**Kick-off: six-axis laser welding robot arm**

Body shops and battery-case makers want to weld long seams in large sheet-metal parts without re-clamping them. We'll offer them a floor-standing six-axis arm with its welding head fitted. Plan for 300 a year.

**Targets**
- Payload 60 kg, head included, at 2.05 m from the turning axis to the wrist centre. Its centre of mass lies up to 200 mm before the tool flange and 150 mm to the side.
- Welding stations stand all round the foot; no dead sector.
- Main axes at least 150°/s, wrist at least 220°/s.
- With the arm at rest, the beam covers 180 × 200 mm. Seams repeat within 0.2 mm.
- Under 900 kg in all: customers have one-tonne cranes.
- Anchored within 1.6 × 1.4 m, on an ordinary floor slab without foundation work.
- If power fails, no axis drops, and positions are kept for six months. Each axis can be freed by hand at the foot.
- Mechanical end stops on the three main axes, to ISO 10218-1. A sacrificial part is acceptable.
- Weld spatter and dust, 5 to 45 °C.

**Given interfaces**
- Tool flange ISO 9409-1-100-6-M8.
- Laser up to 5 kW at 1,070 nm. Its fibre is 10 mm thick, with an M16 × 1 screwed plug.
- Chiller: 2 l/min at 4 bar.
- Controller and laser stand in existing cabinets, on 400 V three-phase.
- Users need eight signal wires and one 8 mm air line at the upper arm.

**Money and means**
Works cost should stay near €32,000, without cabinets and bought optics. We are machine builders who work in small series. We can't grind gear teeth, and tooling for any one new part may cost €15,000 at most.

**Design reasoning**

### What 60 kg at 2.05 m asks

The payload weighs 589 N. The flange lies 135 mm before axis 5, so the load's centre is 335 mm ahead and 150 mm aside, or 367 mm away. That gives 216 N m on axes 4 and 5. Axis 6 sees 589 N × 0.15 m = 88 N m.

Axis 2 stands 175 mm ahead of axis 1. The lower arm is 900 mm long, and the upper arm reaches 960 mm forward with a rise of 175 mm. Reach is 175 + 900 + √(960² + 175²) = 2,051 mm.

At full stretch the payload hangs 2.21 m from axis 2, which is 1,300 N m. With the arm's own weight, and the head counted again on top of the full 60 kg, I estimate 3,370 N m. This sizes the arm, so weight beyond the elbow is what I fight first.

### Keeping weight back and cables free

| Choice | Taken | Rejected, and why |
|---|---|---|
| Wrist motors | All three above the elbow, with shafts through the upper arm | Two in the wrist: 8.8 kg × 9.81 × 0.96 m = 83 N m more on axis 2, where the estimate above leaves 30 |
| Axis 1 drive | Hollow reducer, motor beside the axis | Motor on the axis: the harness must wrap half round a 300 mm neck, 471 mm of slack each way |
| Axis 1 stop | Pin that swings aside | Fixed pin: half widths of 21 and 12 mm at 198 mm radius cost over 9° each way |
| Foot | Welded plinth, anchor rows 1,120 mm apart | Feet straight on the slab: axis 2's peak pulls 11.5 kN per anchor instead of 3.7 |
| Moving the beam | Two tilting mirrors, 75 and 85 g with rotors | Sliding the objective: over 1.3 kg to reverse at every weave |

### Six drives, four kinds of motor

| Axis | Load | Motor and ratio | Lasting / peak, N m | Speed |
|---|---|---|---|---|
| 1 | acceleration | 14 N m, 137:1 | 1,600 / 3,900 | 175°/s |
| 2 | 3,370 N m | 28 N m, 144:1 | 3,400 / 8,200 | 175°/s |
| 3 | payload 770 N m, own weight about 270 | 11 N m, 145:1 | 1,350 / 3,300 | 175°/s |
| 4 | 216 N m | 3.2 N m, 86:1 | 260 / 560 | 250°/s |
| 5 | with axis 6's reaction, 589 × 0.335 + 88 × 17/29 = 249 N m | 3.2 N m, 96:1 | 274 / 520 | 250°/s |
| 6 | 88 N m | 3.2 N m, 73:1 | 130 / 260 | 360°/s |

Axis 1's motor can't serve axis 2: 14 × 144 = 2,016 N m, even before losses. One 1 kW motor type serves the whole wrist, which helps the cost aim. On axis 5 its pinion has 11 teeth, on a wheel of 150: 12 on 149 would give 87:1 and 250 N m lasting, which the payload alone uses up. The controller holds this axis's peak at 520 N m. The fastest motor, on axis 6, runs at 60 × 73.3 = 4,400 rpm of its 4,500 while axes 4 and 5 rest. When they move too, their turns can add to it, and the controller slows the wrist to 220°/s.

The reducers of axes 1 to 3 are cycloidal and rated at 1,960, 4,900 and 1,600 N m. Their main bearings carry the joints. Reducer 1 bears 8,820 N m of tilt. Axis 2's full 8,400 N m, plus some 490 N m from the weight carried 175 mm ahead, would slightly exceed that, so the controller caps axis 2 at 8,200 N m: 8,200 + 490 = 8,690 N m.

### Three motions through one tube

The tube itself turns for axis 4. A 25 mm hollow shaft inside it drives axis 5, and a 12 mm shaft inside that drives axis 6. No cable runs through axis 4.

At the front bearing the payload bends the tube with 589 N × 0.96 m = 565 N m. On a 90 mm journal with a 69 mm bore that is 12 MPa. Stiffness decides, so the tube is ductile iron; aluminium would bend about 2.4 times as far.

Bevel gears turn both motions into the wrist's cheeks, where equal trains of 19, 26 and 73 teeth carry them on. Eccentric idler axles and cartridges set the play of these meshes. Axis 4 has an eccentric bush, and each wrist motor slides 0.3 mm on its seat.

### A full circle without wringing the harness

The harness rises through a 60 mm pipe in axis 1 to a clamp above it. Of the 845 mm between clamps, about 550 lie along the axis: 180° / 0.55 m = 327°/m. I specify torsion cable for 360°/m. The pipe's lower acetal mouth is slit, so it snaps in and has room to grow when warm.

The harness then runs outside the lower arm under lined straps, where it can be replaced without opening a joint.

The stop pin swings 27° each way on a wedge-shaped lug with a rubber saddle. I estimate 620 kg m² about axis 1, so a runaway at 3.05 rad/s brings ½ × 620 × 3.05² = 2.9 kJ. The pin is 16 mm thick, bends, takes up about 4 kJ and is replaced; at 12 mm it would take up 3 kJ, with hardly a margin.

Rubber dampers meet axes 2 and 3 one degree past their working ranges. Axis 2's forward one sits on a block ahead of the frame's ring and is touched at 109°, because the elbow, 119 mm in radius, would meet the plinth's front corners at 115°. The rubber gives way by 11 mm at 200 mm radius, or 3.2°; the elbow's axis is then still 495 + 900 × cos 112.2° = 155 mm above the plate.

### Head, fibre and water

With a 560 mm objective, mirror swings of ±6.5° and ±7.5° cover an oval of about 254 × 293 mm. One of 460 mm would make the spot 18% smaller, but only 150 × 167 mm of the wanted shape would fit into its oval. The collimator is rated for 6 kW. Water cools the mirror block first, then the collimator.

A 50 mm mast keeps fibre and hoses above the head. Only its strap grips them. They slide through two 52 mm rings, so the wrist draws on a loop on the floor.

### What 300 a year and €15,000 of tooling allow

Pressure dies for the housings would exceed the tooling limit, so the large shapes are sand cast, with draft and machining stock. Both wrist covers come from one pattern.

| Pieces | Material | Process |
|---|---|---|
| Base, frame, lower arm, tube, tilt housing | ductile iron | sand cast, machined |
| Arm housing, hood, nose, inlet cover, wrist housing and covers, head side covers | A356 | sand cast, machined |
| Plinth | S235 | plasma-cut plate, sawn channels, welded |
| Spur gears | 16MnCr5 | turned, hobbed, hardened; wrist flanks ground outside |
| Tool flange, trunnion, tilt hub | 42CrMo4 | turned, seats ground |
| Outer and inner drive shaft | 42CrMo4; hardened shaft steel | sawn, keyseats and flats milled |
| Cartridges, eccentric bush, spacers | C45 | turned, or sawn from tube; ground |
| Stop pin | 42CrMo4 | laser cut, tempered |
| Straps; riser bracket | DC01; S235 | laser cut, bent |
| Head case, mirror block, mast | 6061-T6 | sawn extrusion, bar and tube; milled |
| Dampers, stop buffer; flat gaskets | NBR | pressed; cut from sheet |
| Hood seals | foam | cut from sheet |

Motors, reducers, bearings, bevel gears and optics are bought.

### When the power fails

Every motor has a spring-applied brake. Axis 2's holds 36 × 144 = 5,184 N m against 3,370, axis 5's 4 × 96 = 384 against 257. Six sunken buttons on the base free the brakes one by one, with 24 V from the cabinet. For a full blackout, a rechargeable 24 V, 2 Ah battery comes with the arm and is kept charged at the foot. With the cabinet locked off, its plug takes the place of the cabinet's in the power socket and feeds the buttons. The largest brake draws 1 A, so it lasts for two hours of pressing. This battery and its charger aren't in the model yet. Once freed, axes 2 and 3 sink, so the arm must be slung first. A 7.8 Ah battery keeps the turn counts at under 1 mA, so for at least 7,800 hours.

### Building it and opening it again

Base, reducer 1 and frame go together first, then axis 2 and the lower arm. Wrist and forearm are built and set on the bench, closed onto the arm housing and bolted to the lower arm. The harness is clamped untwisted with axis 1 at zero. The arm is then bolted to its plinth, and the head comes last.

The hood slides off to the rear for the wrist motors. In the base, the harness branches are long enough for both covers to come off still plugged.

### Check against the brief

- **Payload and reach:** reach met, 2,051 mm. Axis 2 holds the payload with under 1% in reserve, the head counted twice. Axis 5 holds it too: in its worst pose it bears 249 N m plus the tilt housing's own weight. The housing's drum lies about the axis, and what turns ahead of it weighs less than a solid steel bar, 125 mm thick and 95 mm long, of 9.2 kg. That adds at most 9.2 × 9.81 × 0.0875 = 8 N m, which makes 257 against 274 lasting. Neither reserve allows for heat: what the motors last at 45 °C, three of them under the closed hood, must be worked out from their data. If it falls short, axes 2 and 5 need stronger motors. Reducer 1's tilt at peak is to be tested.
- **All round:** met by the arm, ±180°; that the process bundle follows to both ends is to be tested.
- **Speed:** met, 175°/s and, for each wrist axis alone, at least 250°/s. With all three wrist axes at 220°/s it is barely met: axis 6's motor then needs up to 36.67 × (73.25 + 42.94 + 6.33) = 4,493 rpm of its 4,500.
- **Beam field:** met. The largest rectangle of the wanted shape inside the oval of 254 × 293 mm is 183 × 203 mm.
- **Repeat within 0.2 mm:** missed where the wrist's load reverses, otherwise to be tested. Two meshes with 0.01 mm of play each, at 73 mm radius, move the focus by 0.21 mm if the load reverses. The faster meshes add about 0.1 mm, so a seam with such a reversal would miss the target. May seams be laid so that none occurs? If the buyer says no, the head needs a seam sensor, by which the mirrors correct the beam; its place on the head and its link to the scanner control are still to be worked out.
- **Mass:** met, 797 kg.
- **Floor space:** met, 1,420 × 1,220 mm.
- **Slab:** to be tested with the customer's anchors.
- **Power failure:** holding met, and positions met with 325 days of battery. Freeing an axis by hand is met with 24 V from the cabinet; for a full blackout, the plug-in battery has still to be drawn.
- **End stops:** fitted, but too weak on axes 2 and 3. At full speed the payload alone brings axis 2 ½ × 60 × 2.21² × 3.05² = 1.4 kJ. Over 11 mm that is about 125 kN, or 65 MPa on 48 × 40 mm of rubber, several times what it bears. Both axes need stops with a longer, crushable stroke. At slow speed, axis 2's forward damper stops the elbow 155 − 119 = 36 mm above the plinth, even over its front corners. The pin takes up 3 × 16/12 = 4 kJ of the runaway's 2.9, but its cheeks, lug and screw bear a third more than with 12 mm. They, and the new stops at full speed, are to be tested.
- **Spatter, dust, temperature:** to be tested.
- **Tool flange, fibre, user lines:** met, with six M8 on a 100 mm circle, a 16 mm socket for the fibre's plug, eight wires and an 8 mm hose. The collimator is rated for 6 kW; the other optics at 5 kW, and the cooling at 2 l/min and 4 bar, are to be tested.
- **Cost:** not costed. Sand casting, the shared wrist motor and the shared cover pattern serve it. Before release, quotes must be set against the €32,000, and those for each part's patterns or moulds against €15,000.

Four more weak spots stay open:
- The process bundle bears an estimated 340° of twist each way, while axes 4 and 6 together can ask for 800°. Seams must be programmed within the first figure, which is first to be tested with axis 1 at both ends. The controller blocks any larger sum of both turns, or the fibre could break with up to 5 kW in it.
- Because of the plinth, axis 2 works only up to 108°; the floor alone would stop the elbow at 123°. Whether any seam lies that low must be asked of the buyer.
- At peak torque the cross shaft's teeth see an estimated 1,600 MPa, against 1,500 for endless life. Axis 5's peak must be cut to 520 × (1,500/1,600)² = 457 N m, or the teeth made wider.
- The harness uses 327 of its 360°/m. If a trial shows that under 500 mm share the twist, its upper clamp must move up.

The seam sensor isn't in the model below. Whether it is needed must be settled before the first delivery.

design.py (build123d, millimetres) builds the pieces and their assembly, and ends with product, the parts list, where each made piece names the folder of its shop programs. Its other words: bodies: what moves as one, the first standing still; joins: how the copies of a body hold; joints: a tree, each at 0 in the pose drawn; stops: copies that meet at the end of a range; couples: gears, screws, belts and cables; followers: pushed along until they touch; order: each copy with the way it comes from, and how far; show: about six seconds of the product at work; stands: false if it is held, hung or bolted down; mounted: what a wall, door or bench holds; pushed: stays until it is moved on; yearly: how many are made in a year; spec: the ratings, loads, sizes and flows of such a product; drives: what moves each axis; tools: tool points with their payload; harnesses: wires and cables with their ends, holds and runs, cut to length; tolerances: datums, sizes and fits that matter, by piece. Part 1 of 6:

FILE: design.py
"""Six-axis laser welding robot, 60 kg at 2.05 m, with plinth, scan head and cable mast.

Each link is drawn about its own axis with x forward, y to the robot's left and z up.
"""
import math
from collections import defaultdict, namedtuple
from functools import cache

from build123d import *


# ---------------------------------------------------------------- axes
SHOULDER_X, SHOULDER_Z = 175, 495
LOWER_ARM = 900
ROLL_Z = 175  # axis 4 above axis 3
FOREARM = 960
FLANGE_X = 135  # tool flange before axis 5
AXIS_2_STOPS, AXIS_3_STOPS = (-91, 109), (-181, 76)  # the dampers touch one degree past the working range; at 115 the elbow would meet the plinth

# ---------------------------------------------------------------- plinth
PLINTH_BACK, PLINTH_FRONT, PLINTH_W = -660, 760, 1220
PLINTH_T, PLINTH_EDGE = 20, 1
CHANNEL_H, CHANNEL_W, CHANNEL_T = 100, 50, 6
PLINTH_H = PLINTH_T + CHANNEL_H

# ---------------------------------------------------------------- castings, outside
STOCK, SMALL_STOCK = 3, 2  # on the machined faces of large and of small castings
BASE_D, BASE_H = 470, 130
FOOT_ANGLES, FOOT_R, FOOT_W, FOOT_T = (0, 120, 240), 270, 108, 28
FOOT_POCKET_R, FOOT_POCKET_W = 200, 84
BOX_X, BOX_W, BOX_H = -380, 232, 172  # connector box
SIDE_COVER_X, SIDE_COVER_Y, SIDE_COVER_Z = -298, 122, 85

NECK_D, NECK_Z, DECK_Z = 300, 200, 258
RING_D, RING_Y, SHROUD_Y, MOTOR_2_Y, RING_NUB_Z = 352, -5, -36, 100, 678  # the shroud reaches over the flange of reducer 2
STOP_X, STOP_Z = 190, 268  # face and pivot of the axis 1 stop pin

SHOULDER_Y, SHOULDER_RIM_D, SHOULDER_RIM_T = -60, 280, 22
ELBOW_Y, ELBOW_RIM_D, ELBOW_RIM_T = -150, 208, 20
ARM_WALL = 9
# height above axis 2, outer side, inner side, half depth
ARM_ROWS = [(-98, -142, -64, 12), (-92, -158, -63, 36), (-76, -180, -62, 63), (-45, -204, -62, 87), (0, -222, -62, 97), (100, -236, -62, 106), (200, -240, -68, 108),
            (340, -245, -85, 104), (500, -255, -112, 95), (620, -263, -128, 86), (750, -260, -138, 76), (830, -251, -152, 68), (900, -238, -153, 64), (933, -226, -153, 55),
            (954, -212, -154, 34), (963, -200, -155, 10)]
ARM_CLAMPS, ARM_PAD_FRONTS = [(165, -243), (772, -262)], (36, 56)  # height and face of the pads under the harness straps
ARM_BOSSES = [(235, -244), (520, -259)]  # pairs of equipment holes
ARM_BOSS_PITCH = 90
ARM_RIB = [(160, -128, 112), (286, -139, 108), (400, -153, 104), (530, -168, 95)]  # height, middle and crest of the rib on the front
ARM_SCOOP, ELBOW_BOSS_Y = (56, -52, 12), -244  # width, bottom and top of the flat at axis 2; face of the boss at axis 3
DAMPER_SIZES, DAMPER_T = {"Damper": (52, 52), "Shoulder damper": (48, 40), "Elbow damper": (28, 36)}, 20
DAMPER_SLEEVE = 4  # the screw clamps this steel, not the rubber, which has 11 mm of stroke
FRONT_DAMPER = (108, -142, 315)
SHOULDER_LUG, SHOULDER_LUG_ENDS = (-10, 180, 220), (-29, 3)  # tip, inner and outer radius; angles of its two faces from the upright
ELBOW_LUG = (-106, 706, 760)  # tip, bottom and top
ELBOW_LUG_R, ELBOW_LUG_ENDS = 140, (-61, 44)  # radius and seats of the axis 3 dampers

CASE_BACK, CASE_FRONT = 85, 158  # motor face and joint face of the wrist drives' gear case
HOOD_Z, HOOD_WALL, HOOD_FRONT, FOAM_T = 120, 5, 79, 6
MOTOR_PAD_Y = 204  # seat of the cover over motor 3
HOUSING_Y, HOUSING_BOSS_D = -102, 238  # seat of reducer 3
# height, back, front, right, left, cut of the right rear corner, corner radius
HOUSING_ROWS = [(-121, -24, 112, -80, 148, 16, 14), (-113, -52, 142, -91, 162, 18, 17), (-84, -95, 160, -93, 167, 20, 20), (-40, -122, 161, -94, 172, 24, 20),
                (30, -146, 162, -96, 182, 42, 20), (HOOD_Z, -181, 163.5, -99, 202, 70, 20)]
HOOD_ROWS = [(HOOD_Z, -181, 130, -99, 202, 70, 24), (235, -176, 128, -96, 199, 70, 24), (285, -158, 127, -93, 197, 70, 24), (305, -136, 126, -80, 194, 60, 24),
             (322, -104, 125, -60, 174, 52, 24), (331, -66, 124, -40, 148, 44, 24)]
HOOD_PANEL = [(140, -100, 72, -98.5), (288, -84, 70, -95.7), (294, -78, 66, -88)]  # height, back, front and face of the flat on the right side
CASE_OUTLINE = [(-100, 70, 30), (160, 70, 40), (227, 175, 60), (220, 296, 45), (152, 331, 80), (-34, 331, 80), (-99, 268, 70), (-103, 175, 400)]
CASE_BACK_OUTLINE = [*CASE_OUTLINE[:3], (220, 300, 45), (152, 333, 80), (-48, 333, 50), (-99, 288, 40), CASE_OUTLINE[-1]]  # where the hood meets it
NOSE_FRONT, NOSE_TIP, NOSE_WALL = 200, 355, 9
NOSE_D, NOSE_TIP_D = 196, 150
# The nose's dome runs from the gear case's outline to the foot of the cone: x, and the percentage of that way
NOSE_ROWS = [(CASE_FRONT - STOCK, 0), (186, 13), (210, 50), (228, 94)]
NOSE_BOLT_SEAT, NOSE_POCKET_W = CASE_FRONT + 17, 26
FILLER, NOSE_DRAIN = (181, 42, 305), (181, 102, 94)  # the oil plugs of the gear case

TUBE_BACK, TUBE_FRONT, TUBE_D, TUBE_END_D = 265, 755, 100, 94
WRIST_BACK = TUBE_FRONT - FOREARM
WRIST_FLANGE_W, WRIST_FLANGE_H = 200, 112
WRIST_D, FORK_GAP, CHEEK_Y = 184, 106, 86
CHEEK_TAIL, CHEEK_TAIL_H = -180, 116
COVER_TAIL_Y, COVER_Y, DISH_D, DISH_Y, PLUG_SEAT_Y = 99, 108, 136, 102, 104
BELLY_ROWS = [(-85, 52, 62), (-78, 66, 78), (-66, 73, 86), (-44, 74, 87), (0, 74, 87)]  # from the right cheek to the middle: y, and the half height behind and before
DRUM_R, DRUM_WALL, DRUM_PLAY = 83, 5, 3  # the tilt housing fills the fork
AXIS_5_RANGE = (-125, 120)

HEAD_BACK, HEAD_FRONT, HEAD_W = 122, 302, 276  # from the tool flange
HEAD_BOTTOM, HEAD_TOP, HEAD_SIDE_T = -105, 135, 30
MAST_D, MAST_X, MAST_Y, MAST_FOOT, MAST_TOP = 50, 92, -110, -70, 552

# ---------------------------------------------------------------- bought drives
Motor = namedtuple("Motor", "side length flange spigot circle screw shaft shaft_l rotor tail")
MOTOR_1 = Motor(150, 295, 16, 130, 165, 10, 24, 49, 80, 24)
MOTOR_2 = Motor(170, 230, 18, 130, 200, 12, 32, 58, 100, 32)
MOTOR_3 = Motor(130, 180, 12, 110, 145, 8, 22, 50, 76, 22)
WRIST_MOTOR = Motor(80, 175, 12, 70, 90, 5, 24, 16, 44, 19)
WRIST_MOTOR_X = {4: CASE_BACK + 18, 5: CASE_BACK, 6: CASE_BACK}  # motor 4 stands in a recess, close to its wheel
MOTOR_SHIFT, MOTOR_SEAL_D = 0.3, 76  # a wrist motor slides this far each way on its face seal, which sets the play of its pinion
SHANK_D, SHANK_L, SHANK_PIN_Z, HOB_RUN_OUT = 16, 24, 7, 10  # its pinion goes chilled to the floor of the hollow shaft, which spares the bearings, and is pinned
SPIGOT_L = 4
Reducer = namedtuple("Reducer", "flange flange_t body back face output pilot sleeve")
REDUCER_1 = Reducer(347, 32, 286, 42, NECK_Z - BASE_H, 268, 214, 90)
REDUCER_2 = Reducer(325, 30, 280, 55, RING_Y - SHOULDER_Y, 250, 100, 50)
REDUCER_3 = Reducer(238, 16, 200, 50, HOUSING_Y - ELBOW_Y, 180, 80, 38)
REDUCER_SPIGOT_L, PILOT_L, MOTOR_3_FLANGE = 18, 5, 76
SEAT_PLAY = 0.15  # in the milled seats of reducers 1 and 3, whose motors are centred on the reducer itself

# ---------------------------------------------------------------- gears
FLANK_STOCK = 0.1
Gear = namedtuple("Gear", "module teeth shift start end thinned angle", defaults=(20,))  # start, end: along its axis
HOBBED, GROUND, SET = 0.06, 0.02, 0.005  # off each tooth: as hobbed, ground for a fast mesh that its motor sets, and ground for a slow one that an eccentric sets
GEARS = {
    "Axis 1 pinion": Gear(2, 26, 0, 209, 231, HOBBED), "Centre wheel": Gear(2, 102, 0, 210, 228, HOBBED),
    "Axis 4 motor pinion": Gear(1, 13, 0.4, 137, 155, GROUND), "Counter wheel": Gear(1, 149, -0.4, 138, 154, GROUND),
    "Countershaft": Gear(1.5, 15, 0.5, 161, 198, SET), "Axis 4 wheel": Gear(1.5, 113, -0.5, 163, 196, SET),
    "Axis 5 motor pinion": Gear(1, 11, 0.4, 120, 136, GROUND), "Outer shaft wheel": Gear(1, 150, -0.4, 121, 135, GROUND),
    "Axis 6 motor pinion": Gear(1, 21, 0, 103, 119, GROUND), "Inner shaft wheel": Gear(1, 133, 0, 104, 118, GROUND),
    "Cross shaft": Gear(2, 19, 0, 61, 85, SET, 25), "Idler": Gear(2, 26, 0, 61.1, 84.9, SET, 25),
    "Tilt wheel": Gear(2, 73, 0, 61, 85, SET, 25), "Axis 6 wheel": Gear(2, 73, 0, 74, 85, SET, 25),
}
Bevel = namedtuple("Bevel", "module teeth mate face")
BEVEL_ANGLE = 25
CROWN_D = 31  # the axis 6 pinion is turned to this, and passes the axis 5 wheel: the wrist comes off with its meshes set
BEVELS = {
    "Axis 5 bevel pinion": Bevel(2, 23, 42, 12), "Axis 5 bevel wheel": Bevel(2, 42, 23, 12),
    "Axis 6 bevel pinion": Bevel(1.75, 17, 30, 10), "Axis 6 bevel wheel": Bevel(1.75, 30, 17, 10),
    "Flange bevel pinion": Bevel(3, 17, 29, 17), "Flange bevel wheel": Bevel(3, 29, 17, 17),
}
BEARINGS = {"6001": (12, 28, 8), "6005": (25, 47, 12), "71816": (80, 100, 10), "30202": (15, 35, 11.75), "32005": (25, 47, 15), "32007": (35, 62, 18), "32008": (40, 68, 19), "32918": (90, 125, 23)}
P3G = {22: 0.7, 36: 1.25}  # DIN 32711 polygon: size to eccentricity
KEYS = {4: (4, 2.5), 5: (5, 3), 6: (6, 3.5), 8: (7, 4), 10: (8, 5)}  # DIN 6885: width to height and depth in the shaft
PITCH = {3: 0.5, 4: 0.7, 5: 0.8, 6: 1, 8: 1.25, 10: 1.5, 12: 1.75, 16: 2}
CAP_HEAD = {3: (5.5, 2.5), 4: (7, 3), 5: (8.5, 4), 6: (10, 5), 8: (13, 6), 10: (16, 8), 12: (18, 10), 16: (24, 14)}  # ISO 4762: head and key
CLEARANCE = {3: 3.4, 4: 4.5, 5: 5.5, 6: 6.6, 8: 9, 10: 11, 12: 13.5, 16: 18.5}
PRESS, K5, SLIP, EDGE = 0.03, 0.012, 0.04, 0.5  # on a pressed shaft, on a bearing's seat, off a pilot, and the lead-in chamfer
DOWEL_ZONE, DIAMOND_PLAY = 0.05, 0.06  # position tolerance of dowel holes; off the lands of a diamond pin, which then takes up twice that

# ---------------------------------------------------------------- inside the links
BASE_WALL, BASE_DECK_T = 12, 26
BRIDGE_X, BRIDGE_Z = -245, 62  # carries the harness clamp in the base
GASKET_T, PLATE_T, SHIM_T = 2, 5, 1
FOOT_BOLT_R, FOOT_BOLT_PITCH = 238, 40
GEAR_POCKET_Z, PINION_POCKET_D, PINION_POCKET_Z = 232, 62, 207
PIPE_D, PIPE_SEAT_D, PIPE_BORE, PIPE_PLAY, PIPE_SEAL_Z, PIPE_FOOT = 70, 68, 60, 0.2, 96, BASE_H - REDUCER_1.back
PIPE_BEAD, PIPE_BEAD_Z, PIPE_SLIT = 1, 11, 4  # on the diameter of the pipe's guide and over its collar: a bead, which snaps into a groove of the pipe
PIPE_GROOVE = (PIPE_BORE + PIPE_BEAD + PIPE_PLAY, PIPE_BEAD_Z - PIPE_PLAY, 3)  # diameter, start over the pipe's foot, width
STOP_W, STOP_T, STOP_L, STOP_SWING, STOP_CHEEK = 42, 16, 135, 27, (32, 46)  # the cheeks bear from and to this far below the pivot
STOP_SHOULDER_D, STOP_SHOULDER_L, STOP_PLAY = 20, 40, 0.4  # the shoulder stands in a reamed hole, so that the thread takes no shear
STOP_CHEEK_Y = 76
STOP_LUG = [(z, 12 + (164 - z) * math.tan(math.radians(STOP_SWING))) for z in (116, 164)]  # height and half width of the base's lug, whose flanks lie flat on the swung pin
BUFFER_T, BUFFER_H, BUFFER_X = 8, 32, (-212, -185)  # its rubber saddle
PEDESTAL_ROWS = [(236, 44, 140, -84, 92), (275, 44, 178, -58, 84), (310, 40, 250, -44, 74), (345, 30, 290, -34, 60), (400, 24, 318, -30, 40)]  # height, back, front, right, left
SHOULDER_WINDOW, ELBOW_WINDOW = (108, 100, 56), (824, 82, 48)  # height on the arm, width, length
CASE_FLOOR, CASE_WALL = 101, 10
CASE_ROOM = [(-88, 92, 30), (66, 92, 8), (84, 122, 8), (184, 122, 20), (214, 175, 40), (209, 291, 36), (150, 322, 70), (-30, 322, 70), (-89, 264, 60)]
NOSE_BOLTS = [(-84, 242), (-85, 110), (-32, 308), (128, 314), (202, 272), (205, 175), (142, 88), (62, 86)]
NOSE_POCKET_ANGLES = (170, 185, 115, 85, 20, -10, -80, -90)  # the way that each bolt's pocket opens
HOOD_POCKET_W, HOOD_POCKET_H, HOOD_POCKET_L, HOOD_GROOVE_W, HOOD_LUG_T = 38, 46, 46, 26, 8
HOOD_GAP, HOOD_SLEEVE_D, HOOD_SLEEVE_L = CASE_BACK - 2 - HOOD_FRONT, 12, 6  # each screw of the hood clamps a steel sleeve, which leaves the foam that gap
HOOD_RIM_W, HOOD_LIP_W, HOOD_LIP_GAP, HOOD_PAD = 12, 2.5, 2, 22  # the gasket lies under the rim, behind a lip that keeps spatter off it, and has a pad round each sleeve
AXIS_4_BEARINGS = (223, 315)  # backs of the cups
COUNTER_BEARINGS = (90, GEARS["Countershaft"].end + BEARINGS["30202"][2])  # backs of the cups
COUNTER_D = 20
BUSH_D, BUSH_END, BUSH_THROW, BUSH_FLAT, BUSH_FLAT_L = 44, 221, 1, 10, 9  # two set screws on the flat turn and lock the bush: 0.1 each way on the mesh of axis 4
TILT_W, TILT_R, TILT_FRONT, TILT_WHEEL_PILOT, TRUNNION_PILOT = 102, 50, 40, 40, 58
TRUNNION_D, COLLAR_D, PIVOT_BOSS_D, TILT_WHEEL_SEAT = 80, 86, 116, 72
SLEEVE_D, SLEEVE_FRONT, TILT_BORE = 92, 121, 92
AXIS_6_BEARINGS = (59, 92)  # backs of the cups
FLANGE_D, FLANGE_T, FLANGE_CIRCLE, FLANGE_RECESS = 125, 12, 100, 63  # ISO 9409-1-100-6-M8
ROOM_Y, ROOM_Z, GEAR_FLOOR, PIVOT_TOP = 32, 45, 60, 70  # the bevel gears' room, the floor of the spur gears' pockets, and the top of the axis 5 bearings
CROSS_BEARINGS, TRUNNION_BEARINGS, INPUT_BEARINGS = (44, 46), (62, 64), (65, 67)  # backs of the cups, from the apex of the bevel gears
CARTRIDGE_D, CARTRIDGE_THROW, CARTRIDGE_SEAT, CARTRIDGE_TOP = 56, 1.5, 54, 59.5  # it turns 3 degrees each way under its screws: 0.08 on the mesh
CARTRIDGE_FLANGE = [(0, -51, 9), (35.5, 0, 29), (0, 51, 9), (-35.5, 0, 29)]
CARTRIDGE_FLOOR, SLOTTED_SHIM, SLEEVE_SHIM_T = CARTRIDGE_SEAT - SHIM_T, (-8, 10, -6.5, 6.5), 0.5  # shims under the flanges set the play of the bevel gears
AXLE_D, AXLE_END_D, AXLE_THROW, AXLE_SEAT, AXLE_TOP, AXLE_SLOT = 25, 18, 0.15, 46, 94, (3, 2)  # the idler's eccentric axle
INPUT_D, INPUT_FLANGE_D, INPUT_FLANGE_T = 70, 94, 12  # carries both bevel pinions, and centres the wrist on the tube
OUTER_SHAFT, INNER_SHAFT = (25, 5, 133, 741), (12, 92, 797)  # diameter, wall, from, to
SHAFT_LEAD = (0.6, 1.2)  # off the diameter, and length, of the lead-in at their ends
INPUT_END, INPUT_RING_Z, CASE_SEAL_X = 115, 80, 184  # the seals that keep the oil of the wrist and of the gear case out of the tube
OUTER_FLATS, INNER_FLATS = (22, 30), (9, 10)  # across and length, where the bevel pinions are pressed on
THRUST_T, HEAVY_WASHER_T = 1.5, 3
SPACERS = {"Counter spacer": (24, 4, COUNTER_BEARINGS[0] + BEARINGS["30202"][2] + SHIM_T, 116), "Flange spacer": (48.3, 4, AXIS_6_BEARINGS[0], AXIS_6_BEARINGS[1] - SHIM_T)}

# ---------------------------------------------------------------- dress pack and scan head
CLAMP_L, CLAMP_W, CLAMP_H, CLAMP_PITCH, HARNESS_D, BASE_HARNESS_D = 64, 24, 20, 46, 19, 23
BUNDLE_D, FIBRE_D, SUPPLY_D, WATER_D = 29, 10, 14, 8
SQUEEZE = 1  # off the diameter of what a rubber liner grips
GROMMET_T, LINER_T, LINER_L = 5, 3, 30
LINERS = {"Harness": HARNESS_D - SQUEEZE, "Base": BASE_HARNESS_D - SQUEEZE, "Bundle": BUNDLE_D - SQUEEZE}  # slit rubber bushes keep the edges of clamps and straps off wires and fibre
STRAP_W, STRAP_T, STRAP_FOOT, STRAP_CORNER = 20, 1.5, 20, 6
STRAP_R = {kind: d / 2 + LINER_T for kind, d in LINERS.items()}  # a strap presses its liner onto the seat
ARM_STRAPS = ("return", "frame", "shoulder", "elbow", "housing")
STRAP_KINDS = {**dict.fromkeys(ARM_STRAPS, "Harness"), "mast": "Bundle"}
GUIDE_D, GUIDE_RIM, GUIDE_W, GUIDE_EDGE = 52, 9, 14, 4  # the process bundle slides through two such rings
GUIDE_H, GUIDE_FOOT, GUIDE_STUD = 54, 6, (-12, 18)  # over the seat: the ring's middle, its foot, and the ends of its stud
ARM_GUIDE_X, NOSE_GUIDE = 46, (265, 99, 237)  # seats of the rings; on the nose: x, radius and angle
BEAM_Z, OBJECTIVE_X, MIRROR_X, COLLIMATOR_Y, BEAM_D = -60, 212, 168, 82, 36
HEAD_ROOM = (134, 294, -95, 125)  # back, front, floor, ceiling
BLOCK = (145, 240, -59, 112, -15)  # mirror block: back, front, right, left, top
SCAN_W, SCAN_TOP, PORT_D = 72, -38, 84  # channel in the block and port in the case, for a 30 mm beam at full swing
WATER_Z, WATER_PORTS_AT = -26, [(216, 2), (206, 40)]  # the cooling water's bore through the block, and its way through the case's top
OPTICS_FLANGE_T, HEAD_PILOT_D, HEAD_PILOT_L = 5, 125, 3
MIRROR_W, MIRROR_L, MIRROR_SWING = 48, {"X": 32, "Y": 60}, {"X": 6.5, "Y": 7.5}  # an oval field of 254 x 293 at 560 mm
OBJECTIVE_D, OBJECTIVE_L, WINDOW_D, WINDOW_T, WINDOW_RING_T = 136, 46, 104, 3, 11
CAPS_AT = {"Service cap": (180, -108), "Blue service cap": (244, 98)}
CAP_T, CAP_PORT_D, CAP_RELIEF_D, VENT_AT = 30, 44, OBJECTIVE_D + 4, (-8, -8)  # both are relieved for the objective; the blue one carries the case's vent
HEAD_SOCKET_AT, SOCKET_H, HEAD_PLUG_H = (225, -60), 26, 92
FIBRE_SOCKET_H, FIBRE_PLUG_H = 66, 110
MAST_WALL, SADDLES_Z = 3, (-35, 105)
BUTTON_PITCH, BUTTON_Z, BOARD_T = 25, 122, 1.6
BATTERY_W, BATTERY_L, BATTERY_T = 46, 68, 16
BRAKE_BOARD, MEASUREMENT_BOARD = (176, 48), (96, 92)


# ================================================================ modelling aids
UP, DOWN, AHEAD, BEHIND, LEFT, RIGHT = (Vector(v) for v in ((0, 0, 1), (0, 0, -1), (1, 0, 0), (-1, 0, 0), (0, 1, 0), (0, -1, 0)))


def seat(at, out=UP, turn=0):
    """A place whose z points along out, and whose x lies forward (to the left if out lies fore and aft), turned about z."""
    across = LEFT if abs(out.X) > 0.9 else AHEAD
    return Plane(at, across - out * across.dot(out), out).location * Rot(0, 0, turn)


def radial(place, r, angle, z):
    return place * Rot(0, 0, angle) * seat((r, 0, z), AHEAD)


def polar(r, angle, u=0, v=0):
    return u + r * math.cos(math.radians(angle)), v + r * math.sin(math.radians(angle))


def ring(d, count, first=0, u=0, v=0):
    return [polar(d / 2, first + 360 * k / count, u, v) for k in range(count)]


def corners(u0, u1, v0, v1, r):
    return [(u0, v0, r), (u1, v0, r), (u1, v1, r), (u0, v1, r)]


def outline(points, plane=Plane.XY):
    """A closed line through corners (u, v, radius)."""
    arcs = []
    for before, (u, v, r), after in zip(points[-1:] + points[:-1], points, points[1:] + points[:1]):
        p = Vector(u, v)
        a, b = (Vector(before[:2]) - p).normalized(), (Vector(after[:2]) - p).normalized()
        half = math.acos(a.dot(b)) / 2
        arcs.append((p + a * (r / math.tan(half)), p + (a + b).normalized() * (r / math.sin(half) - r), p + b * (r / math.tan(half)), r))
    edges = []
    for arc, following in zip(arcs, arcs[1:] + arcs[:1]):
        edges += ([Edge.make_three_point_arc(*arc[:3])] if arc[3] else []) + [Edge.make_line(arc[2], following[0])]
    return plane * Wire(edges)


def prism(points, start, end, plane=Plane.XY):
    return Solid.extrude(Face(outline(points, plane.offset(start))), plane.z_dir * (end - start))


def tapered(*levels, plane=Plane.XY):
    """A ruled loft through (height, corners)."""
    return Solid.make_loft([outline(points, plane.offset(height)) for height, points in levels], ruled=True)


def inset(points, by):
    """The corners of a counter-clockwise outline, moved inward."""
    moved = []
    for before, (u, v, r), after in zip(points[-1:] + points[:-1], points, points[1:] + points[:1]):
        a, b = (UP.cross(way.normalized()) for way in (Vector(u, v) - Vector(before[:2]), Vector(after[:2]) - Vector(u, v)))
        p = Vector(u, v) + (a + b) * (by / (1 + a.dot(b)))
        moved.append((p.X, p.Y, max(r - by, 3)))
    return moved


def turned(profile, at=Location()):
    """A closed profile of (diameter, height), revolved."""
    return at * Solid.revolve(Face(Wire.make_polygon([(d / 2, 0, z) for d, z in profile])), 360, Axis.Z)


def solid(*side):
    """The profile of a round body with this side."""
    return [(0, side[0][1]), *side, (0, side[-1][1])]


def rounded(side, at=Location()):
    """A round body whose side runs through corners (diameter, height, radius)."""
    return at * Solid.revolve(Face(outline([(0, side[0][1], 0), *((d / 2, z, r) for d, z, r in side), (0, side[-1][1], 0)], Plane.XZ)), 360, Axis.Z)


def rod(d, start, end, at=Location()):
    return turned(solid((d, start), (d, end)), at)


def even(rows, count):
    """Rows at even steps, on curves that pass through the given ones and never overshoot them."""
    steps = [math.hypot(b[0] - a[0], max(abs(v - u) for u, v in zip(a[1:], b[1:]))) for a, b in zip(rows, rows[1:])]
    rates = [[(v - u) / h for u, v in zip(a, b)] for a, b, h in zip(rows, rows[1:], steps)]
    slopes = [rates[0], *([2 * p * q / (p + q) if p * q > 0 else 0 for p, q in zip(a, b)] for a, b in zip(rates, rates[1:])), rates[-1]]
    out = []
    for i in range(count):
        s, k = i * sum(steps) / (count - 1), 0
        while k < len(steps) - 1 and s > steps[k]:
            s, k = s - steps[k], k + 1
        t, h = s / steps[k], steps[k]
        out.append([(1 + 2 * t) * (1 - t) ** 2 * a + t * (1 - t) ** 2 * h * p + t * t * (3 - 2 * t) * b + t * t * (t - 1) * h * q
                    for a, b, p, q in zip(rows[k], rows[k + 1], slopes[k], slopes[k + 1])])
    return out


def flowing(section, rows, wall=0, count=20):
    """A smooth loft through section(*row); with wall, the room inside it."""
    rows = [(rows[0][0] + wall, *rows[0][1:]), *(r for r in rows[1:-1] if rows[0][0] + wall + 2 < r[0] < rows[-1][0] - wall - 2), (rows[-1][0] - wall, *rows[-1][1:])]
    return Solid.make_loft([outline(inset(section(*row[1:]), wall), Plane.XY.offset(row[0])) for row in even(rows, count)])


def stepped(start, outside, inside=None):
    """The profile of a turned piece from steps (diameter, up to), with a lead-in on every edge."""
    def side(steps):
        return [p for (d, to), since in zip(steps, [start] + [to for _, to in steps]) for p in ((d, since), (d, to))]
    sharp = side(outside) + side(inside or [(0, outside[-1][1])])[::-1]
    profile = []
    for before, here, after in zip(sharp[-1:] + sharp[:-1], sharp, sharp[1:] + sharp[:1]):
        a, b = (Vector((p[0] - here[0]) / 2, p[1] - here[1]) for p in (before, after))
        size = min(EDGE, a.length / 2, b.length / 2)
        if here[0] and b.cross(a).Z > 0:
            profile += [(round(here[0] + 2 * size * way.normalized().X, 3), round(here[1] + size * way.normalized().Y, 3)) for way in (a, b)]
        else:
            profile.append(here)
    return profile


def bore(at, top, *steps):
    """A stepped bore (diameter, floor) down the z of that place, from top, with its lead-in."""
    side = [p for (d, floor), since in zip(steps, [top - EDGE] + [floor for _, floor in steps]) for p in ((d, since), (d, floor))]
    return turned(solid((steps[0][0] + 2 * EDGE, top + 0.01), *side), at)


# A hole starts at its place and runs down that place's z. tap: (size, pitch, depth); end: "point", "flat" or "open".
Drilling = namedtuple("Drilling", "place d depth tap end ream", defaults=(None, "open", False))


def tapped(place, size, depth, through=False, pitch=None):
    pitch = pitch or PITCH[size]
    return Drilling(place, round(size - pitch + 0.01, 1), depth + (0 if through else 3 * pitch), (size, pitch, depth), "open" if through else "point")


def reamed(place, d, depth, end="point"):
    return Drilling(place, d, depth, None, end, True)


def hole_body(hole):
    side = [(hole.d, 0), (hole.d, -hole.depth)]
    if hole.tap:
        size, _, depth = hole.tap
        side = [(size, 0), (size, -depth)] + ([(hole.d, -depth), side[1]] if hole.depth > depth else [])
    tip = hole.d * 0.3 if hole.end == "point" else 0
    return turned([(0, 0), *side, (0, -hole.depth - tip)], hole.place)


def drill(name):
    add([hole_body(hole) for hole in HOLES[name]], mode=Mode.SUBTRACT)


class Fixing:
    """A pattern of screws: their heads bear on the xy plane of a place, and grip is what they pass before the thread."""

    def __init__(self, size, length, grip, place, points=((0, 0),), kind="Cap"):
        self.size, self.length, self.grip, self.kind = size, length, grip, kind
        self.seats = [place * Pos(*point) for point in points]

    def on(self, piece, z=0):
        return [piece.inverse() * s * Pos(0, 0, z) for s in self.seats]

    def clear(self, piece, below=0, depth=None):
        return [Drilling(s, CLEARANCE[self.size], depth or self.grip - below) for s in self.on(piece, -below)]

    def sunk(self, piece, height, depth=None):
        wide = CAP_HEAD[self.size][0] + (1 if self.size < 10 else 2)
        return [Drilling(s, wide, height, end="flat") for s in self.on(piece, height)] + self.clear(piece, depth=depth)

    def threads(self, piece, through=0):
        return [tapped(s, self.size, through or self.length - self.grip + math.ceil(1.5 * PITCH[self.size]), bool(through)) for s in self.on(piece, -self.grip)]


def tip_d(name):
    g = GEARS[name]
    return g.module * (g.teeth + 2 + 2 * g.shift)


def centres(a, b):
    return GEARS[a].module * (GEARS[a].teeth + GEARS[b].teeth) / 2


def ratio(wheel, pinion):
    table = GEARS if wheel in GEARS else BEVELS
    return table[wheel].teeth / table[pinion].teeth


def in_mesh(first, second, direction, turn=0):
    """How far the second gear is turned, if it lies in that direction from the first."""
    return direction + 180 + 180 / GEARS[second].teeth + (direction - turn) * ratio(first, second)


def bevel_turn(pair, wheel, pinion):
    """How far the pinion is turned on its place, to mesh with the wheel on its own."""
    toward_pinion, toward_wheel = (math.degrees(math.atan2(p.Y, p.X)) for p in ((a.inverse() * b * Pos(0, 0, 1)).position for a, b in ((wheel, pinion), (pinion, wheel))))
    return toward_wheel + toward_pinion * ratio(f"{pair} bevel wheel", f"{pair} bevel pinion") - 180 / BEVELS[f"{pair} bevel pinion"].teeth


def tooth_gaps(name):
    """What the hob takes from a gear: involute flanks."""
    g = GEARS[name]
    angle = math.radians(g.angle)
    r = g.module * g.teeth / 2
    base, root, tip = r * math.cos(angle), r - g.module * (1.25 - g.shift), tip_d(name) / 2 + 0.05

    def flank(q, side, middle):
        roll = math.acos(min(1, base / q))
        half = (g.module * (math.pi / 2 + 2 * g.shift * math.tan(angle)) - g.thinned) / (2 * r) + math.tan(angle) - angle - math.tan(roll) + roll
        return Vector(*polar(q, middle + side * math.degrees(half)), g.start)

    low, edges = max(base, root), []
    arcs = 1 if g.teeth > 50 else 2
    radii = [low + (tip - low) * k / (2 * arcs) for k in range(2 * arcs + 1)]
    for k in range(g.teeth):
        middle = 360 * k / g.teeth
        for side in (-1, 1):
            edges += [Edge.make_three_point_arc(*(flank(q, side, middle) for q in radii[2 * i:2 * i + 3])) for i in range(arcs)]
            edges += [Edge.make_line(flank(root, side, middle), flank(low, side, middle))] if low > root else []
        edges += [Edge.make_line(flank(tip, -1, middle), flank(tip, 1, middle)), Edge.make_line(flank(root, 1, middle), flank(root, -1, middle + 360 / g.teeth))]
    return Solid.extrude(Face(Wire.make_circle(tip + 2, Plane.XY.offset(g.start)), [Wire.combine(edges)[0]]), UP * (g.end - g.start))


Key = namedtuple("Key", "width length shaft at")  # on the shaft's +x side, its middle at that height


def key_place(key):
    return Plane((key.shaft / 2 - KEYS[key.width][1], 0, key.at), UP, AHEAD).location


def keyseat(key):
    half, r = key.length / 2 + 0.1, key.width / 2
    return key_place(key) * prism(corners(-half, half, -r, r, r - 0.001), 0, 10)


def keyway_reach(key):
    high, deep = KEYS[key.width]
    return key.shaft / 2 + high - deep + 0.3


def keyway(key, start, end):
    return prism(corners(0, keyway_reach(key), -key.width / 2, key.width / 2, 0), start, end)


def lobes(size, more=0):
    """A P3G polygon; more: on its size."""
    d, e = size + more, P3G[size]
    reach = 6.5 * e / math.sqrt(3) * 2
    edges = []
    for k in range(6):
        r, centre = (d / 2 - 6.5 * e, polar(reach, 60 * k)) if k % 2 == 0 else (d / 2 + 6.5 * e, polar(-reach, 60 * k))
        edges.append(Edge.make_three_point_arc(*(polar(r, 60 * k + a, *centre) for a in (-30, 0, 30))))
    return Face(Wire(edges))


def lobed(size, start, end, more=0):
    return Solid.extrude(Pos(0, 0, start) * lobes(size, more), UP * (end - start))


def flats(across, start, end):
    return [prism(corners(x, x + 10, -20, 20, 0), start, end) for x in (across / 2, -across / 2 - 10)]


# ================================================================ where things sit, from the middle of the robot's foot
FOOT = Location()
SHOULDER = Pos(SHOULDER_X, 0, SHOULDER_Z)
ELBOW = SHOULDER * Pos(0, 0, LOWER_ARM)
ROLL = ELBOW * seat((0, 0, ROLL_Z), AHEAD)  # z runs along axis 4, x to the left
WRIST = ELBOW * Pos(FOREARM, 0, ROLL_Z)
WRIST_RIGHT, WRIST_LEFT, TOOL_AXIS = (WRIST * seat((0, 0, 0), way) for way in (RIGHT, LEFT, AHEAD))
HEAD = WRIST * Pos(FLANGE_X, 0, 0)
FLIP = Rot(180, 0, 0)

MOTOR_1_ANGLE, COUNTER_ANGLE, MOTOR_ANGLES = 170, 45, {4: 16, 5: 0, 6: 100}
MOTOR_1_AT = polar(centres("Axis 1 pinion", "Centre wheel"), MOTOR_1_ANGLE)
COUNTER_AT = polar(centres("Countershaft", "Axis 4 wheel"), COUNTER_ANGLE, 0, ROLL_Z)
WRIST_MOTORS_AT = {4: polar(centres("Axis 4 motor pinion", "Counter wheel"), MOTOR_ANGLES[4], *COUNTER_AT),
                   5: polar(centres("Axis 5 motor pinion", "Outer shaft wheel"), MOTOR_ANGLES[5], 0, ROLL_Z),
                   6: polar(centres("Axis 6 motor pinion", "Inner shaft wheel"), MOTOR_ANGLES[6], 0, ROLL_Z)}
IDLER_X = -centres("Idler", "Tilt wheel")
CROSS_X = IDLER_X - centres("Idler", "Cross shaft")
APEX = ROLL * Pos(0, 0, FOREARM + CROSS_X) * FLIP  # of the bevel gears of axes 5 and 6; z runs back along the tube
INPUT_SEAT = CROSS_X - WRIST_BACK
CHEEKS = {5: WRIST_RIGHT, 6: WRIST_LEFT}  # both hold the same train: cross shaft, idler and wheel
CARTRIDGES, AXLES = ({n: side * Pos(x, 0) for n, side in CHEEKS.items()} for x in (CROSS_X, IDLER_X))
BUSH_CENTRE = polar(BUSH_THROW, COUNTER_ANGLE + 90)
BUSH_AT = polar(BUSH_THROW, COUNTER_ANGLE + 90, *COUNTER_AT)

REDUCER_AT = {1: Pos(0, 0, BASE_H), 2: SHOULDER * seat((0, RING_Y, 0), RIGHT), 3: ELBOW * seat((0, HOUSING_Y, 0), RIGHT)}
MOTOR_AT = {1: seat((*MOTOR_1_AT, DECK_Z), DOWN, -90), 2: SHOULDER * seat((0, MOTOR_2_Y, 0), RIGHT, 180), 3: REDUCER_AT[3] * Pos(0, 0, -MOTOR_3_FLANGE) * Rot(0, 0, 90),
            **{n: ELBOW * seat((WRIST_MOTOR_X[n], *at), AHEAD) for n, at in WRIST_MOTORS_AT.items()}}
MOTORS = {1: MOTOR_1, 2: MOTOR_2, 3: MOTOR_3, 4: WRIST_MOTOR, 5: WRIST_MOTOR, 6: WRIST_MOTOR}
REDUCERS = {1: REDUCER_1, 2: REDUCER_2, 3: REDUCER_3}
COUNTER = ELBOW * seat((0, *COUNTER_AT), AHEAD)
STOP = seat((STOP_X, 0, STOP_Z), AHEAD)
PANEL = seat((BOX_X - GASKET_T, 0, 0), BEHIND, 180)  # the connector plate's inner face; x to the robot's right, y up
SIDE_COVER = seat((SIDE_COVER_X, SIDE_COVER_Y + GASKET_T, SIDE_COVER_Z), LEFT, 180)  # x to the rear, y up
BATTERY = SIDE_COVER * FLIP  # between the cover and its board, from where it slides out sideways
MOTOR_COVER = ELBOW * seat((0, MOTOR_PAD_Y + GASKET_T, 0), LEFT)
HEAD_SIDES = [HEAD * seat((0, -HEAD_W / 2 - GASKET_T, 0), RIGHT), HEAD * seat((0, HEAD_W / 2 + GASKET_T, HEAD_TOP + HEAD_BOTTOM), LEFT)]
OBJECTIVE = HEAD * seat((OBJECTIVE_X, 0, HEAD_BOTTOM), DOWN)
COLLIMATOR = HEAD * Pos(MIRROR_X, COLLIMATOR_Y, HEAD_TOP)
HEAD_SOCKET = HEAD * Pos(*HEAD_SOCKET_AT, HEAD_TOP) * Rot(0, 0, 90)
HEAD_PLUG, FIBRE_PLUG = HEAD_SOCKET * Pos(0, 0, SOCKET_H), COLLIMATOR * Pos(0, 0, FIBRE_SOCKET_H)
GALVO_DRIVER = HEAD * Pos(264, -85, HEAD_ROOM[2])
GALVOS = [HEAD * seat((MIRROR_X, 0, BEAM_Z), DOWN, 45), HEAD * seat((OBJECTIVE_X, (MIRROR_L["X"] - MIRROR_L["Y"]) / 2, BEAM_Z), LEFT, 45)]
FOLD_MIRROR = HEAD * seat((MIRROR_X, COLLIMATOR_Y, BEAM_Z), LEFT)
GALVO_SEAT = FLIP * Pos(0, 0, BLOCK[4] - BEAM_Z)
OPTICS_SEATS = [*(place * GALVO_SEAT for place in GALVOS), FOLD_MIRROR * Pos(0, 0, BLOCK[3] - COLLIMATOR_Y)]
WATER_ELBOWS = [HEAD * seat((OBJECTIVE_X, BLOCK[2], WATER_Z), RIGHT, 90), HEAD * seat((OBJECTIVE_X, BLOCK[3], WATER_Z), LEFT, -90)]
WATER_PORTS = [HEAD * Pos(*at, HEAD_TOP) for at in WATER_PORTS_AT]
CAPS = {name: HEAD * seat((*at, HEAD_BOTTOM), DOWN) for name, at in CAPS_AT.items()}
VENT = CAPS["Blue service cap"] * Pos(VENT_AT[0], -VENT_AT[1], CAP_T)
MAST = HEAD * Pos(MAST_X, MAST_Y, 0)
MAST_CAP_T = 14
MAST_END = MAST_TOP - 38 - MAST_CAP_T

# The harness rises straight along axis 1, between motor 1 and the shoulder ring, to a clamp over the pipe; the wrist of the folded arm passes above its bow
RISER_T, RISER_BEND_R, RISER_KNEE_X, RISER_KNEE_Z = 8, 10, 0, (590, 640)  # the bracket's bend begins at that x, between these heights
RISER_Y, RISER_Z, RETURN_AT, RETURN_LEAN = 24, 675, (32, 520), 30  # the clamp on its flange; the strap on its foot
RISER_FACE, RISER_BEND = MOTOR_2_Y + RISER_T, RISER_T + RISER_BEND_R
RISER, RISER_REACH = seat((0, RISER_FACE, 0), RIGHT), RISER_FACE - RISER_Y
RISER_OUTLINE = [(58, 455, 8), (88, 455, 4), (88, 545, 20), (30, RISER_KNEE_Z[1], 20), (RISER_KNEE_X, RISER_KNEE_Z[1], 0), (RISER_KNEE_X, 490, 8)]
RISER_FLANGE = [(RISER_KNEE_Z[0], RISER_BEND, 0), (RISER_KNEE_Z[1], RISER_BEND, 0), (RISER_KNEE_Z[1], 26, 8), (RISER_Z + 14, RISER_REACH - 34, 8), (RISER_Z + 14, RISER_REACH + 34, 6),
                (RISER_Z - 14, RISER_REACH + 34, 6), (RISER_Z - 14, RISER_REACH - 6, 12), (RISER_KNEE_Z[0], 44, 12)]  # height, and distance from the foot's outer face
RISER_SEATS = {"riser": seat((RISER_KNEE_X - RISER_BEND, RISER_Y, RISER_Z), BEHIND), "return": seat((RETURN_AT[0], RISER_FACE, RETURN_AT[1]), LEFT, -RETURN_LEAN)}
# A clamp or strap stands on the xy plane of its place; the harness runs along its y.
CLAMPS = {"base": seat((BRIDGE_X, 0, BRIDGE_Z), DOWN, 90), "riser": RISER_SEATS["riser"]}
STRAPS = {"return": RISER_SEATS["return"], "frame": seat((*polar(124, -82), DECK_Z), UP, 8), **{name: SHOULDER * seat((0, y, z), RIGHT) for name, (z, y) in zip(("shoulder", "elbow"), ARM_CLAMPS)},
          "housing": ELBOW * seat((CASE_FRONT, -40, 25), AHEAD, 90), "mast": MAST * Pos(0, 0, MAST_END + MAST_CAP_T) * Rot(0, 0, -45)}
GUIDES = {"lower arm": STRAPS["elbow"] * Pos(ARM_GUIDE_X, 0) * Rot(0, 0, -38), "arm housing": radial(ROLL, NOSE_GUIDE[1], NOSE_GUIDE[2], NOSE_GUIDE[0])}

INLET = corners(44, 126, 2, 48, 14)  # the harness goes into the housing here
HOOD_FLUTES = [(-166, 36), (-166, 146)]  # the pockets of the hood's two rear screws are open upward
# Its screws into the deck, and the way that each pocket opens
HOOD_SCREWS = [(48, -84, RIGHT), (-123, -66, BEHIND), *((*at, BEHIND) for at in HOOD_FLUTES), (-72, 187, LEFT), (48, 187, LEFT)]
HOOD_GROOVES, HOOD_EAR = [(-8, 316), (76, 316)], (210, 260)  # its screws into the gear case: two in grooves that drain to the rear, one in an ear on the left
PANEL_OUTLINE, PANEL_OPENING = corners(-109, 109, 5, 162, 8), corners(-94, 94, 20, 148, 8)
MOTOR_COVER_OUTLINE, MOTOR_OPENING = corners(-88, 88, -96, 96, 12), corners(-68, 68, -76, 76, 10)
WRIST_SEAL_D, WRIST_CORD = 102, 2  # middle line of the O-ring between tube and wrist
SIDE_OUTLINE, SIDE_OPENING = corners(-64, 64, -63, 63, 8), corners(-51, 51, -49, 49, 4)
POWER_SOCKET_AT, SIGNAL_SOCKET_AT, USER_SOCKET_AT, AIR_AT, EARTH_AT = (22, 46), (-38, 86), (74, 86), (-74, 40), (20, 86)

BUTTONS_AT = [(BUTTON_PITCH * (k - 2.5), BUTTON_Z) for k in range(6)]
BUTTON_PINS, BUTTON_STANDOFF, BOARD_STANDOFF = 5, 20, 30
GUARD_OUTLINE, GUARD_T, GUARD_HOLE = corners(-88, 88, BUTTON_Z - 15, BUTTON_Z + 15, 4), 10, 18  # a finger reaches the buttons, a boot or a cable doesn't
SOCKET_PLATE = ELBOW * seat((CASE_FRONT + GASKET_T, 94, -52), AHEAD)  # cable and hose are plugged to it outside the housing
SOCKET_OUTLINE, SOCKET_OPENING, ARM_SOCKETS_AT = corners(-52, 52, -29, 29, 7), corners(-37, 37, -14, 14, 6), ring(46, 2, 180)
ARM_SOCKETS = [SOCKET_PLATE * Pos(*at, PLATE_T) for at in ARM_SOCKETS_AT]  # user signals, air


def strap_pitch(kind):
    return 2 * STRAP_R[kind] + STRAP_FOOT + 2


def oblong(w, h, u=0, v=0):
    return [(u + a * w / 2, v + b * h / 2) for a in (-1, 1) for b in (-1, 1)]


BRAKE_BOARD_HOLES = oblong(BRAKE_BOARD[0] - 9, BRAKE_BOARD[1] - 9)
MEASUREMENT_BOARD_HOLES = oblong(MEASUREMENT_BOARD[0] - 9, MEASUREMENT_BOARD[1] - 9)

# ---------------------------------------------------------------- screws
FOOT_POINTS = [polar(math.hypot(FOOT_BOLT_R, y), a + math.degrees(math.atan2(y, FOOT_BOLT_R))) for a in FOOT_ANGLES for y in (-FOOT_BOLT_PITCH / 2, FOOT_BOLT_PITCH / 2)]
GUIDE_POINTS = [FOOT_POINTS[2], FOOT_POINTS[5]]
FOOT_BOLTS = Fixing(16, 50, FOOT_T + 2, Pos(0, 0, FOOT_T + 2), FOOT_POINTS)
CASE_BOLTS = {1: Fixing(10, 30, 12, REDUCER_AT[1] * Pos(0, 0, 12), ring(320, 20, 9)), 2: Fixing(10, 40, 20, REDUCER_AT[2] * Pos(0, 0, 20), ring(302, 24)),
              3: Fixing(8, 35, 16, REDUCER_AT[3] * Pos(0, 0, 16), ring(218, 20))}
FRAME_BOLTS = Fixing(12, 130, REDUCER_1.back + REDUCER_1.face, Pos(0, 0, BASE_H - REDUCER_1.back) * FLIP, [polar(120, 20 * k - MOTOR_1_ANGLE) for k in range(3, 16)])
CENTRE_WHEEL_SCREWS = Fixing(6, 20, 11, Pos(0, 0, 221), ring(110, 6))
SHOULDER_BOLTS = Fixing(12, 40, 21, SHOULDER * seat((0, SHOULDER_Y - 21, 0), RIGHT), [polar(112, -15 * k) for k in range(13)])
SHOULDER_INNER_BOLTS = Fixing(12, 40, 21, SHOULDER * seat((0, SHOULDER_Y - 21, 0), RIGHT), [polar(112, a) for a in (75, 90, 105)])
ELBOW_BOLTS = Fixing(10, 35, 19, ELBOW * seat((0, ELBOW_Y - 19, 0), RIGHT), [polar(78, 18 * k) for k in range(11)])
ELBOW_INNER_BOLTS = Fixing(10, 35, 19, ELBOW * seat((0, ELBOW_Y - 19, 0), RIGHT), [polar(78, a) for a in (-72, -90, -108)])
MOTOR_SCREWS = {n: Fixing(m.screw, {5: 20, 8: 25, 10: 30, 12: 30}[m.screw], m.flange, MOTOR_AT[n] * Pos(0, 0, -m.flange) * FLIP, ring(m.circle, 4, 45)) for n, m in MOTORS.items()}
DAMPER_SEATS = {"frame": [("Shoulder damper", SHOULDER * Rot(0, stop + end, 0) * seat((-out.X * DAMPER_T, SHOULDER_LUG[0] - 24, sum(SHOULDER_LUG[1:]) / 2), out))
                          for stop, end, out in zip(AXIS_2_STOPS, SHOULDER_LUG_ENDS, (AHEAD, BEHIND))],
                "lower arm": [("Damper", SHOULDER * seat(FRONT_DAMPER, AHEAD)),
                              *(("Elbow damper", ELBOW * seat((x, ELBOW_LUG[0] - 14, -ELBOW_LUG_R), out)) for x, out in zip(ELBOW_LUG_ENDS, (BEHIND, AHEAD)))]}
DAMPER_SCREWS = {body: [Fixing(6, 16, DAMPER_SLEEVE + 1.6, place * Pos(0, 0, DAMPER_SLEEVE + 1.6), kind="Button") for _, place in seats] for body, seats in DAMPER_SEATS.items()}
NOSE_SCREWS = Fixing(10, 35, NOSE_BOLT_SEAT - CASE_FRONT, ELBOW * seat((NOSE_BOLT_SEAT, 0, 0), AHEAD), NOSE_BOLTS)
NOSE_DOWELS = [ELBOW * seat((CASE_FRONT, y, z), AHEAD) for y, z in ((-56, 81), (172, 110))]
TUBE_SCREWS = Fixing(8, 60, 45, ROLL * Pos(0, 0, TUBE_BACK - 45) * FLIP, ring(69, 10))
WRIST_SCREWS = Fixing(8, 30, 15, ROLL * Pos(0, 0, TUBE_FRONT - 15) * FLIP, oblong(160, 84) + oblong(176, 32))
WRIST_DOWEL = ROLL * Pos(60, 44, TUBE_FRONT)
INPUT_SCREWS = Fixing(5, 16, 6, ROLL * Pos(0, 0, TUBE_FRONT + 6), ring(82, 4, 45))
COVER_POINTS, COVER_TAIL_POINTS = [polar(84.5, a) for a in range(-120, 121, 60)], [(-100, 50), (-100, -50), (-165, 39), (-165, -39)]
COVER_DOWEL = polar(84.5, -15)  # the idler's axle is the second one
COVER_SCREWS = [Fixing(5, 18, 7, side * Pos(0, 0, CHEEK_Y + 7), COVER_TAIL_POINTS) for side in (WRIST_RIGHT, WRIST_LEFT)]
COVER_RING_SCREWS = [Fixing(5, 25, 15, side * Pos(0, 0, CHEEK_Y + 15), COVER_POINTS) for side in (WRIST_RIGHT, WRIST_LEFT)]
TILT_WHEEL_SCREWS = Fixing(8, 40, 26, WRIST_RIGHT * Pos(0, 0, TILT_W / 2 + 26), [polar(29, side * a) for a in (66, 95, 124, 153) for side in (-1, 1)])
TILT_WHEEL_DOWEL = (-29, 0)
TRUNNION_SCREWS = Fixing(5, 30, 20, WRIST_LEFT * Pos(0, 0, TILT_W / 2 + 20), [polar(34, side * a) for a in (63, 96, 129, 162) for side in (-1, 1)])
CARTRIDGE_SCREWS = {n: Fixing(6, 20, CARTRIDGE_TOP + HEAVY_WASHER_T - CARTRIDGE_FLOOR, at * Pos(0, CARTRIDGE_THROW, CARTRIDGE_TOP + HEAVY_WASHER_T), ring(70, 2, 90)) for n, at in CARTRIDGES.items()}
CROSS_SCREWS = {n: Fixing(8, 70, 62, at * Pos(0, 0, 74)) for n, at in CARTRIDGES.items()}
AXLE_SCREWS = {n: Fixing(6, 50, 39, at * Pos(0, AXLE_THROW, AXLE_SEAT + 39)) for n, at in AXLES.items()}
BUSH_SCREWS, BUSH_SCREW_L = [ELBOW * Pos(BUSH_END - BUSH_FLAT_L / 2, BUSH_AT[0] + y, BUSH_AT[1] + BUSH_FLAT) for y in (-10, 10)], 20  # their points
SLEEVE_SCREWS = Fixing(8, 25, 12, TOOL_AXIS * Pos(0, 0, TILT_FRONT + 12), oblong(80, 80))
FLANGE_END_SCREW = Fixing(10, 25, 5, TOOL_AXIS * Pos(0, 0, 10) * FLIP)
PINION_END_SCREW = Fixing(5, 16, 3.5, WRIST_LEFT * Pos(0, 0, 97))
HOOD_FIXING = Fixing(6, 25, HOOD_LUG_T + HOOD_SLEEVE_L, ELBOW * Pos(0, 0, HOOD_Z + HOOD_GAP + HOOD_LUG_T), [(x, y) for x, y, _ in HOOD_SCREWS])
HOOD_FRONT_FIXING = Fixing(6, 25, HOOD_FIXING.grip, ELBOW * seat((HOOD_FRONT - HOOD_LUG_T, 0, 0), BEHIND), [(y, -z) for y, z in (*HOOD_GROOVES, HOOD_EAR)])
HOOD_FIXINGS = {HOOD_FIXING: [out for _, _, out in HOOD_SCREWS], HOOD_FRONT_FIXING: [UP, UP, LEFT]}  # with the side from which each screw is reached
INLET_COVER, INLET_MIDDLE = ELBOW * seat((CASE_FRONT, 0, 0), AHEAD), 25
INLET_SCREWS = Fixing(5, 18, 8, INLET_COVER * Pos(0, 0, 8), oblong(72, 62, 74, INLET_MIDDLE))
# in the base, a spanner reaches the hexagon heads past the connector plate
CLAMP_SCREWS = {**{name: Fixing(6, 50, 2 * CLAMP_H, at * Pos(0, 0, 2 * CLAMP_H), ring(CLAMP_PITCH, 2), "Hex" if name == "base" else "Cap") for name, at in CLAMPS.items()},
                **{name: Fixing(6, 12, STRAP_T, at * Pos(0, 0, STRAP_T), ring(strap_pitch(STRAP_KINDS[name]), 2), "Button") for name, at in STRAPS.items()}}
GUIDE_STUDS = {body: at * Pos(0, 0, GUIDE_STUD[1]) for body, at in GUIDES.items()}
RISER_SCREWS = Fixing(8, 20, RISER_T, seat((73, RISER_FACE, SHOULDER_Z), LEFT), ring(52, 2, 90))
PANEL_SCREWS = Fixing(6, 16, PLATE_T + GASKET_T, PANEL * Pos(0, 0, PLATE_T), [(u, v) for u in (-101, 101) for v in (16, 84, 152)])
SIDE_SCREWS = Fixing(6, 16, PLATE_T + GASKET_T, SIDE_COVER * Pos(0, 0, PLATE_T), oblong(114, 112))
MOTOR_COVER_SCREWS = Fixing(6, 16, PLATE_T + GASKET_T, MOTOR_COVER * Pos(0, 0, PLATE_T), oblong(154, 170))
SOCKET_PLATE_SCREWS = Fixing(6, 16, PLATE_T + GASKET_T, SOCKET_PLATE * Pos(0, 0, PLATE_T), oblong(86, 40))
POWER_SOCKET_PITCH, HEAD_SOCKET_PITCH = (130, 32), (70, 17.5)  # the screws of heavy-duty bulkhead housings 24B and 10A
